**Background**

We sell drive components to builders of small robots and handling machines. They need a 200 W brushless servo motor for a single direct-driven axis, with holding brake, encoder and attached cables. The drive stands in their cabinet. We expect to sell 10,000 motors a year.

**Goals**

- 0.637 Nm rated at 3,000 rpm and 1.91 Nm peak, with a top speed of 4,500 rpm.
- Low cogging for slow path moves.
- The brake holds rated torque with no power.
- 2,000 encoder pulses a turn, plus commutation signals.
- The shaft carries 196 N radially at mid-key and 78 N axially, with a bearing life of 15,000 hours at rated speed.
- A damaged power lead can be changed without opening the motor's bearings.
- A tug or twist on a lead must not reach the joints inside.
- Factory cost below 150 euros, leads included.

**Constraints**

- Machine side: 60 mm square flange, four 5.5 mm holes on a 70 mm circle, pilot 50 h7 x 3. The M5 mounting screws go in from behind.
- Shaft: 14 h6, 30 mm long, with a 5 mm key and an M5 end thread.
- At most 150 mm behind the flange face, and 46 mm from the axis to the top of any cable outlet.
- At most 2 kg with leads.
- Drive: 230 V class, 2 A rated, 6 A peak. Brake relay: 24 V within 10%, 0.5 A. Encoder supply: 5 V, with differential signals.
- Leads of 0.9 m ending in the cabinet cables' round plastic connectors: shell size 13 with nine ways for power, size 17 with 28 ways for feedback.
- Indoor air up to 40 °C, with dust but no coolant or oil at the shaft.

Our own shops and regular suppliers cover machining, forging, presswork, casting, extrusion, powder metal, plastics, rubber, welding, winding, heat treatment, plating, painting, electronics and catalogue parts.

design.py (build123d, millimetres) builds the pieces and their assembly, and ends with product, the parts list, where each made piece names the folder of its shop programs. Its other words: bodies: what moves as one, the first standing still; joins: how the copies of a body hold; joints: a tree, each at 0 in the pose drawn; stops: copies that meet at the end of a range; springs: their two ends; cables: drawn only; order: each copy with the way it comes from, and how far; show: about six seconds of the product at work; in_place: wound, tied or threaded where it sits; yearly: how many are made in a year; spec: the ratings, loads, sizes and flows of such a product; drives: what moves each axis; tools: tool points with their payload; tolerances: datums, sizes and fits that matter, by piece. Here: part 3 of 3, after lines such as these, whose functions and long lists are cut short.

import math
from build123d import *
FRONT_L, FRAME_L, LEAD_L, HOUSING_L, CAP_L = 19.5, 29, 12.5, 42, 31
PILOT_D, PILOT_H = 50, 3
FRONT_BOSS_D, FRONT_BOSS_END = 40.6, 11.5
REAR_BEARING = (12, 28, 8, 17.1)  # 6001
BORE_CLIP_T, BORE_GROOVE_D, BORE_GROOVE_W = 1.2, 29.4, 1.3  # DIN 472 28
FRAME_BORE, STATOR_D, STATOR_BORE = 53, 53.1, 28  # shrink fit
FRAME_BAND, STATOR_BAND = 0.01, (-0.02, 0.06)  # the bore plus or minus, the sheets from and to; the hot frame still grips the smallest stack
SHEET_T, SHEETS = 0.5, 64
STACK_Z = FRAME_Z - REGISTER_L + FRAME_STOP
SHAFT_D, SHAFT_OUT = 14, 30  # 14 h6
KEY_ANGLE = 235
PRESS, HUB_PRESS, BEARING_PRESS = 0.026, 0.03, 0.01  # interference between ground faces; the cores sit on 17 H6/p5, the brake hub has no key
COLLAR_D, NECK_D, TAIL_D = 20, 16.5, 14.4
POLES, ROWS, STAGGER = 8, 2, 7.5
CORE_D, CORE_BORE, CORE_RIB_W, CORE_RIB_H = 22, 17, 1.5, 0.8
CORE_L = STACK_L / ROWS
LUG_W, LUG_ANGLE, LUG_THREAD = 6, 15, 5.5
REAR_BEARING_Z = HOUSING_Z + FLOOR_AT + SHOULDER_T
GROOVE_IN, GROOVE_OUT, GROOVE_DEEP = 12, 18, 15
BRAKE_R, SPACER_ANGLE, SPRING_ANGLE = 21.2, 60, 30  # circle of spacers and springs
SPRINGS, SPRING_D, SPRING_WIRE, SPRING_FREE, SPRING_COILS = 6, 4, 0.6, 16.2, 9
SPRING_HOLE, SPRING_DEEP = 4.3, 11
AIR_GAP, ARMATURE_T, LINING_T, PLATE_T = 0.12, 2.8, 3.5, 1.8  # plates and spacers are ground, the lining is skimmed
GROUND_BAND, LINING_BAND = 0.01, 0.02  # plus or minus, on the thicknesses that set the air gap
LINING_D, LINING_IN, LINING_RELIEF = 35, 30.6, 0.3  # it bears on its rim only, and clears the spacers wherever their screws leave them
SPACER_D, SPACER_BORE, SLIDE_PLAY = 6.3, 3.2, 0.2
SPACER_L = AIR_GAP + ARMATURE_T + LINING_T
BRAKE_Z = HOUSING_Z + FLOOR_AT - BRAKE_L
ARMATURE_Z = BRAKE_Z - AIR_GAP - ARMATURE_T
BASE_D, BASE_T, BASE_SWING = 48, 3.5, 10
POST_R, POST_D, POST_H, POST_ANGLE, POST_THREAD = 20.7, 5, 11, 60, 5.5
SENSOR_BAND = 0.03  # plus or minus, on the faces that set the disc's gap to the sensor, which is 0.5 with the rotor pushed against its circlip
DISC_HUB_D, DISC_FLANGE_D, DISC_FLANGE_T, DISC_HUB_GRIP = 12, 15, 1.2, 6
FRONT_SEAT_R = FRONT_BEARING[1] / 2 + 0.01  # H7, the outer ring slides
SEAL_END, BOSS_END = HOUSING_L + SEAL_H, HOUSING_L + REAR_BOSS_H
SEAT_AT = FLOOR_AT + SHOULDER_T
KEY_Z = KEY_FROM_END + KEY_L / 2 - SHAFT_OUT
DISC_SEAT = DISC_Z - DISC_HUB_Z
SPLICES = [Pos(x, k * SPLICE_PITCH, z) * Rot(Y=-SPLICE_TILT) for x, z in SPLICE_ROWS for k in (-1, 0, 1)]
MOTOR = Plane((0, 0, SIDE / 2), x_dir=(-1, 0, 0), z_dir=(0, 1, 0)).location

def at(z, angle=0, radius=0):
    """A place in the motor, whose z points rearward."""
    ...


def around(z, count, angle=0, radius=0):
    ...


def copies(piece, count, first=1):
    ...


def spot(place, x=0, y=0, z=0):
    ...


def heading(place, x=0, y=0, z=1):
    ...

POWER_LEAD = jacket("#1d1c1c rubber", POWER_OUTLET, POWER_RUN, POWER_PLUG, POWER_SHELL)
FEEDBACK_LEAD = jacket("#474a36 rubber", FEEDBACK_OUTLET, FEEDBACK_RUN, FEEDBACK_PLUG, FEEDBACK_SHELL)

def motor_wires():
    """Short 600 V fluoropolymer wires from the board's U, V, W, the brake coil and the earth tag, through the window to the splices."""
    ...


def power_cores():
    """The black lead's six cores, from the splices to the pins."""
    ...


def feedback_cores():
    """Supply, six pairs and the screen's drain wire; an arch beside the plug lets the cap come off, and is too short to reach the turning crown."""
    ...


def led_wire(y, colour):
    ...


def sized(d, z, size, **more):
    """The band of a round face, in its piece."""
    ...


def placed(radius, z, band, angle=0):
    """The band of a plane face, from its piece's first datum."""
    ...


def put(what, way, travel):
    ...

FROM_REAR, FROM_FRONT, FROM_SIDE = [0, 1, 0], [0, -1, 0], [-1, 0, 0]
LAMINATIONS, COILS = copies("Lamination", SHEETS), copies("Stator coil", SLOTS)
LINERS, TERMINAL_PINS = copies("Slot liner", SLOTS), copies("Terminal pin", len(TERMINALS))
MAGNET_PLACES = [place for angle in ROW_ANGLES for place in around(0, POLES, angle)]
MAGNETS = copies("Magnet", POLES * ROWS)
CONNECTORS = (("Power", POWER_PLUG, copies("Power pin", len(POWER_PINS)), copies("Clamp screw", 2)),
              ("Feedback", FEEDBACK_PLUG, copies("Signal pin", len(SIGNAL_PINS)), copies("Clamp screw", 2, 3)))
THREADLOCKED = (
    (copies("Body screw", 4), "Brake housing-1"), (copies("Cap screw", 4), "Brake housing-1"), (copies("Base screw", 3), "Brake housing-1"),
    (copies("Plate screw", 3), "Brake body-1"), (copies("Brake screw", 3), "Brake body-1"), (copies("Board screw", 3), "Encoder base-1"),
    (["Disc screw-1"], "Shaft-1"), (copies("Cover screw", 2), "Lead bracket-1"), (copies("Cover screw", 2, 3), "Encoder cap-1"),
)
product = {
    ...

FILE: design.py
    "joins": [
        ["Bearing shield-1", "Front bracket-1", "glue"],
        *[[a, b, "weld"] for a, b in zip(LAMINATIONS, LAMINATIONS[1:])],
        *[[sheet, "Stator frame-1", "press"] for sheet in LAMINATIONS],
        *[[coil, insulator, "tie"] for coil in COILS for insulator in copies("End insulator", 2)],  # wound on under tension
        *[[pin, "End insulator-2", "press"] for pin in TERMINAL_PINS],
        *[[pin, piece, "solder"] for k, pin in enumerate(TERMINAL_PINS) for piece in (COILS[k // 2], "Connection board-1")],
        *[["Stator resin-1", piece, "glue"] for piece in (*COILS, *LINERS, *copies("End insulator", 2))],
        *[[piece, "Shaft-1", "press"] for piece in ("Key-1", "Core key-1", "Rotor core-1", "Rotor core-2", "Brake hub-1", "Front bearing inner ring-1", "Rear bearing inner ring-1")],
        *[[magnet, f"Rotor core-{1 + k // POLES}", "glue"] for k, magnet in enumerate(MAGNETS)],
        *[["Magnet wrap-1", magnet, "glue"] for magnet in MAGNETS],
        ["Shaft circlip-1", "Shaft-1", "snap"],
        ["Bore circlip-1", "Brake housing-1", "snap"],
        ["Brake coil-1", "Brake bobbin-1", "tie"],  # wound on, then potted with the bobbin
        ["Brake bobbin-1", "Brake body-1", "glue"],
        ["Dust ring-1", "Encoder base-1", "glue"],
        ["Encoder LED-1", "Dust ring-1", "glue"],
        ["Code disc-1", "Disc hub-1", "glue"],
        *[["Splice sealant-1", piece, "glue"] for piece in ("Power gasket-1", *copies("Splice sleeve", len(SPLICES)))],
        ["Encoder plug-1", "Encoder board-1", "solder"],  # the header is soldered and the plug pulls out of it; one piece
        *[[screw, piece, "glue"] for screws, piece in THREADLOCKED for screw in screws],  # threadlocker, which also seals the covers' threads
        *[[pin, f"{name} receptacle-1", "press"] for name, _, pins, _ in CONNECTORS for pin in pins],  # they latch by spring lances
    ],
    "joints": [
        {"name": "shaft", "type": "hinge", "on": "frame", "moves": "rotor", "at": spot(MOTOR), "axis": FROM_FRONT},
        {"name": "brake", "type": "slide", "on": "frame", "moves": "armature", "at": spot(MOTOR, z=ARMATURE_Z), "axis": FROM_REAR, "range": [0, AIR_GAP]},
    ],
    "stops": [
        {"joint": "brake", "at": 0, "between": ["Armature-1", "Friction disc-1"]},
        {"joint": "brake", "at": AIR_GAP, "between": ["Armature-1", "Brake body-1"]},
    ],
    "springs": [{"copy": f"Brake spring-{k + 1}", "from": ["armature", spot(place)], "to": ["frame", spot(place, z=AIR_GAP + SPRING_DEEP)]}
                for k, place in enumerate(around(BRAKE_Z - AIR_GAP, SPRINGS, SPRING_ANGLE, BRAKE_R))],
    "drives": [
        {"joint": "shaft", "by": ["Stator coil-1", "Magnet-1"], "rated": 0.637, "peak": 1.91, "speed": 4500 * 6, "brake": True},
    ],
    "tools": [{"on": "Shaft-1", "at": spot(MOTOR, z=KEY_Z), "payload_kg": 20}],
    # Rails, all from the drive in its cabinet, which holds the fuses and the overload trip, and whose stop circuit cuts the first two:
    #   U, V, W  230 V class, 2 A rated, 6 A peak: power pins, three cores of the black lead, splices, connection board, terminal pins, stator coils in star
    #   brake    24 V, 0.38 A: power pins, two cores of the black lead, splices, brake coil; without current the springs close the brake
    #   earth    power pin, green core of the black lead, splice, tag under its own screw in the lead bracket
    #   encoder  5 V, 450 mA at most: signal pins, olive lead, plug, encoder board and LED; A, B, Z, U, V, W return as RS-422 pairs
    "cables": [POWER_LEAD, FEEDBACK_LEAD, *power_cores(), *motor_wires(), *feedback_cores(), led_wire(-1.27, "red"), led_wire(1.27, "black")],
    "order": [
        put("Brake housing-1", [0, 0, 1], 70),
        {"group": "brake", "steps": [
            {"put": ["Brake body-1"]},
            {"group": "brake winding", "steps": [{"put": ["Brake bobbin-1"]}, {"put": ["Brake coil-1"], "in_place": "wound"}]},
            put("@brake winding", FROM_FRONT, 20),
            put(copies("Brake spring", SPRINGS), FROM_FRONT, 15),
            put("Armature-1", FROM_FRONT, 10),
            put(copies("Brake spacer", 3), FROM_FRONT, 10),
            put("Friction disc-1", FROM_FRONT, 10),
            put("End plate-1", FROM_FRONT, 10),
            put(copies("Plate screw", 3), FROM_FRONT, 20),
        ]},
        put("@brake", FROM_FRONT, 40),
        put(copies("Brake screw", 3), FROM_REAR, 25),
        {"group": "rotor", "steps": [
            {"put": ["Shaft-1"]},
            put("Core key-1", heading(at(0, KEY_ANGLE), 1, 0, 0), 5),
            *[put(core, FROM_REAR, 110) for core in copies("Rotor core", ROWS)],
            *[put(magnet, heading(place, 1, 0, 0), 10) for magnet, place in zip(MAGNETS, MAGNET_PLACES)],
            {"put": ["Magnet wrap-1"], "in_place": "wound"},
            put("Brake hub-1", FROM_REAR, 60),
        ]},
        # With 24 V on the coil the disc floats; the rotor is turned, in view, until its hub enters
        put("@rotor", FROM_FRONT, 60),
        put(["Rear bearing inner ring-1", "Rear bearing outer ring-1"], FROM_REAR, 25),
        put("Bore circlip-1", FROM_REAR, 15),
        put("Shaft circlip-1", FROM_REAR, 15),
        {"group": "earthed bracket", "steps": [{"put": ["Lead bracket-1"]}, *[put(f"Earth {piece}-1", FROM_REAR, 10) for piece in ("tag", "washer", "screw")]]},
        put("@earthed bracket", FROM_FRONT, 100),
        {"group": "stator", "steps": [
            {"put": LAMINATIONS[:1]},
            *[put(sheet, FROM_REAR, 5) for sheet in LAMINATIONS[1:]],
            put("End insulator-1", FROM_FRONT, 10),
            put("End insulator-2", FROM_REAR, 10),
            put(LINERS, FROM_REAR, 45),
            put(TERMINAL_PINS, FROM_REAR, 10),
            {"put": COILS, "in_place": "wound"},
            {"put": ["Stator resin-1"], "in_place": "poured"},
            put("Stator frame-1", FROM_FRONT, 45),
            put("Connection board-1", FROM_REAR, 10),
        ]},
        # The circlips now hold the rotor against the magnets' pull, and a centre in the shaft's end keeps it off the bore
        put("@stator", FROM_FRONT, 95),
        put(["Front bearing inner ring-1", "Front bearing outer ring-1"], FROM_FRONT, 50),
        {"group": "front", "steps": [{"put": ["Front bracket-1"]}, put("Bearing shield-1", FROM_FRONT, 10), put("Wave washer-1", FROM_REAR, 25)]},
        put("@front", FROM_FRONT, 55),
        put(copies("Body screw", 4), FROM_FRONT, 75),
        put("Cap O-ring-1", FROM_REAR, 15),
        put("Encoder base-1", FROM_REAR, 15),
        put(copies("Base screw", 3), FROM_REAR, 25),
        {"group": "light", "steps": [{"put": ["Dust ring-1"]}, put("Encoder LED-1", FROM_FRONT, 12)]},
        put("@light", FROM_REAR, 15),
        {"group": "disc", "steps": [{"put": ["Disc hub-1"]}, put("Code disc-1", FROM_REAR, 5)]},
        put("@disc", FROM_REAR, 15),
        {"group": "board", "steps": [{"put": ["Encoder board-1"]}, put("Encoder plug-1", FROM_REAR, 5)]},
        put("@board", FROM_REAR, 10),
        # Phasing: a tubular key over the hub's crown centres the board while it is screwed down. Direct current then holds the rotor on a pole,
        # and the key turns the hub until U switches, and holds it while the disc screw is tightened through it. The base's slots trim the rest.
        put(copies("Board screw", 3), FROM_REAR, 10),
        put("Disc screw-1", FROM_REAR, 15),
        put("Encoder cap-1", FROM_REAR, 30),
        put(copies("Cap screw", 4), FROM_REAR, 40),
        put(["Power gasket-1", "Feedback gasket-1"], FROM_SIDE, 10),
        *[step for k in (1, 2) for step in (
            {"group": f"lead end {k}", "steps": [{"put": [f"Cable bush-{k}"]}, put(f"Ferrule-{k}", FROM_REAR, 5)]},
            put(f"@lead end {k}", FROM_SIDE, 15),
        )],
        *[put([f"Splice-{k + 1}", f"Splice sleeve-{k + 1}"], FROM_SIDE, 15) for k in range(len(SPLICES))],
        {"put": ["Splice sealant-1"], "in_place": "poured"},
        put(["Power cover-1", "Feedback cover-1"], FROM_SIDE, 15),
        put(copies("Cover screw", 4), FROM_SIDE, 20),
        put("Key-1", heading(at(0, KEY_ANGLE), 1, 0, 0), 8),
        *[step for name, plug, pins, screws in CONNECTORS for step in (
            {"group": f"{name} connector", "steps": [
                {"put": [f"{name} receptacle-1"]},
                put(pins, heading(plug, z=-1), 30),
                put(f"{name} backshell-1", heading(plug, z=-1), 15),
                put(f"{name} clamp-1", heading(plug, 0, 1, 0), 15),
                put(screws, heading(plug, 0, 1, 0), 20),
            ]},
            put(f"@{name} connector", heading(plug), 30),
        )],
        {"put": ["Cable tie-1"], "in_place": "tied"},
    ],
    "show": [
        {"move": {"brake": AIR_GAP}, "seconds": 0.4},
        {"move": {"shaft": 720}, "seconds": 2.2},
        {"move": {"shaft": 540}, "seconds": 0.8},
        {"move": {"shaft": 630}, "seconds": 0.6},
        {"move": {"shaft": 0}, "seconds": 1.8},
        {"move": {"brake": 0}, "seconds": 0.4},
    ],

    "tolerances": {
        "Lamination": {"features": [sized(STATOR_D, SHEET_T / 2, list(STATOR_BAND))]},
        "Stator frame": {"features": [sized(FRAME_BORE, FRAME_L / 2, [-FRAME_BAND, FRAME_BAND])]},
        "Front bracket": {"features": [sized(2 * FRONT_SEAT_R, FRONT_BOSS_END / 2, [-0.02, 0.005]), sized(PILOT_D, -PILOT_H / 2, "h7", position=0.02)]},  # the seat is 35 H7
        "Shaft": {"features": [
            sized(SHAFT_D, -PILOT_H, "h6"), sized(CORE_BORE + PRESS, STACK_Z + CORE_L / 2, "h5"), placed(TAIL_D / 2 - 0.6, REAR_BEARING_Z, SENSOR_BAND),
        ]},
        "Brake housing": {"features": [
            placed(BORE_GROOVE_D / 2 - 0.3, SEAT_AT + REAR_BEARING[2] + BORE_GROOVE_W, SENSOR_BAND), placed(POST_R + 2, SEAL_END, SENSOR_BAND, LUG_ANGLE),
        ]},
        "Encoder base": {"features": [placed(POST_R + 2, BASE_T + POST_H, SENSOR_BAND, POST_ANGLE)]},
        "Disc hub": {"features": [placed(DISC_FLANGE_D / 2 - 1, DISC_SEAT, SENSOR_BAND)]},
        "Brake spacer": {"datums": [[SPACER_D / 2 - 1, 0, 0]], "features": [placed(SPACER_D / 2 - 1, SPACER_L, GROUND_BAND)]},
        "Armature": {"datums": [[GROOVE_IN, 0, 0]], "features": [placed(GROOVE_IN, ARMATURE_T, GROUND_BAND)]},
        "Friction disc": {"datums": [[LINING_D / 2 - 1, 0, 0]], "features": [placed(LINING_D / 2 - 1, LINING_T, LINING_BAND)]},
    },
    "spec": {
        "grams": 1700, "volts": 230, "watts": 200,
        "mates": [["Front bracket-1", "PCD 70"], ["Shaft-1", "M5"]],
        "loads": [
            {"on": "Shaft-1", "newtons": 196, "way": [0, 0, -1], "at": spot(MOTOR, z=KEY_Z)},
            {"on": "Shaft-1", "newtons": 78, "way": FROM_REAR, "at": spot(MOTOR, z=KEY_Z)},
        ],
    },
}
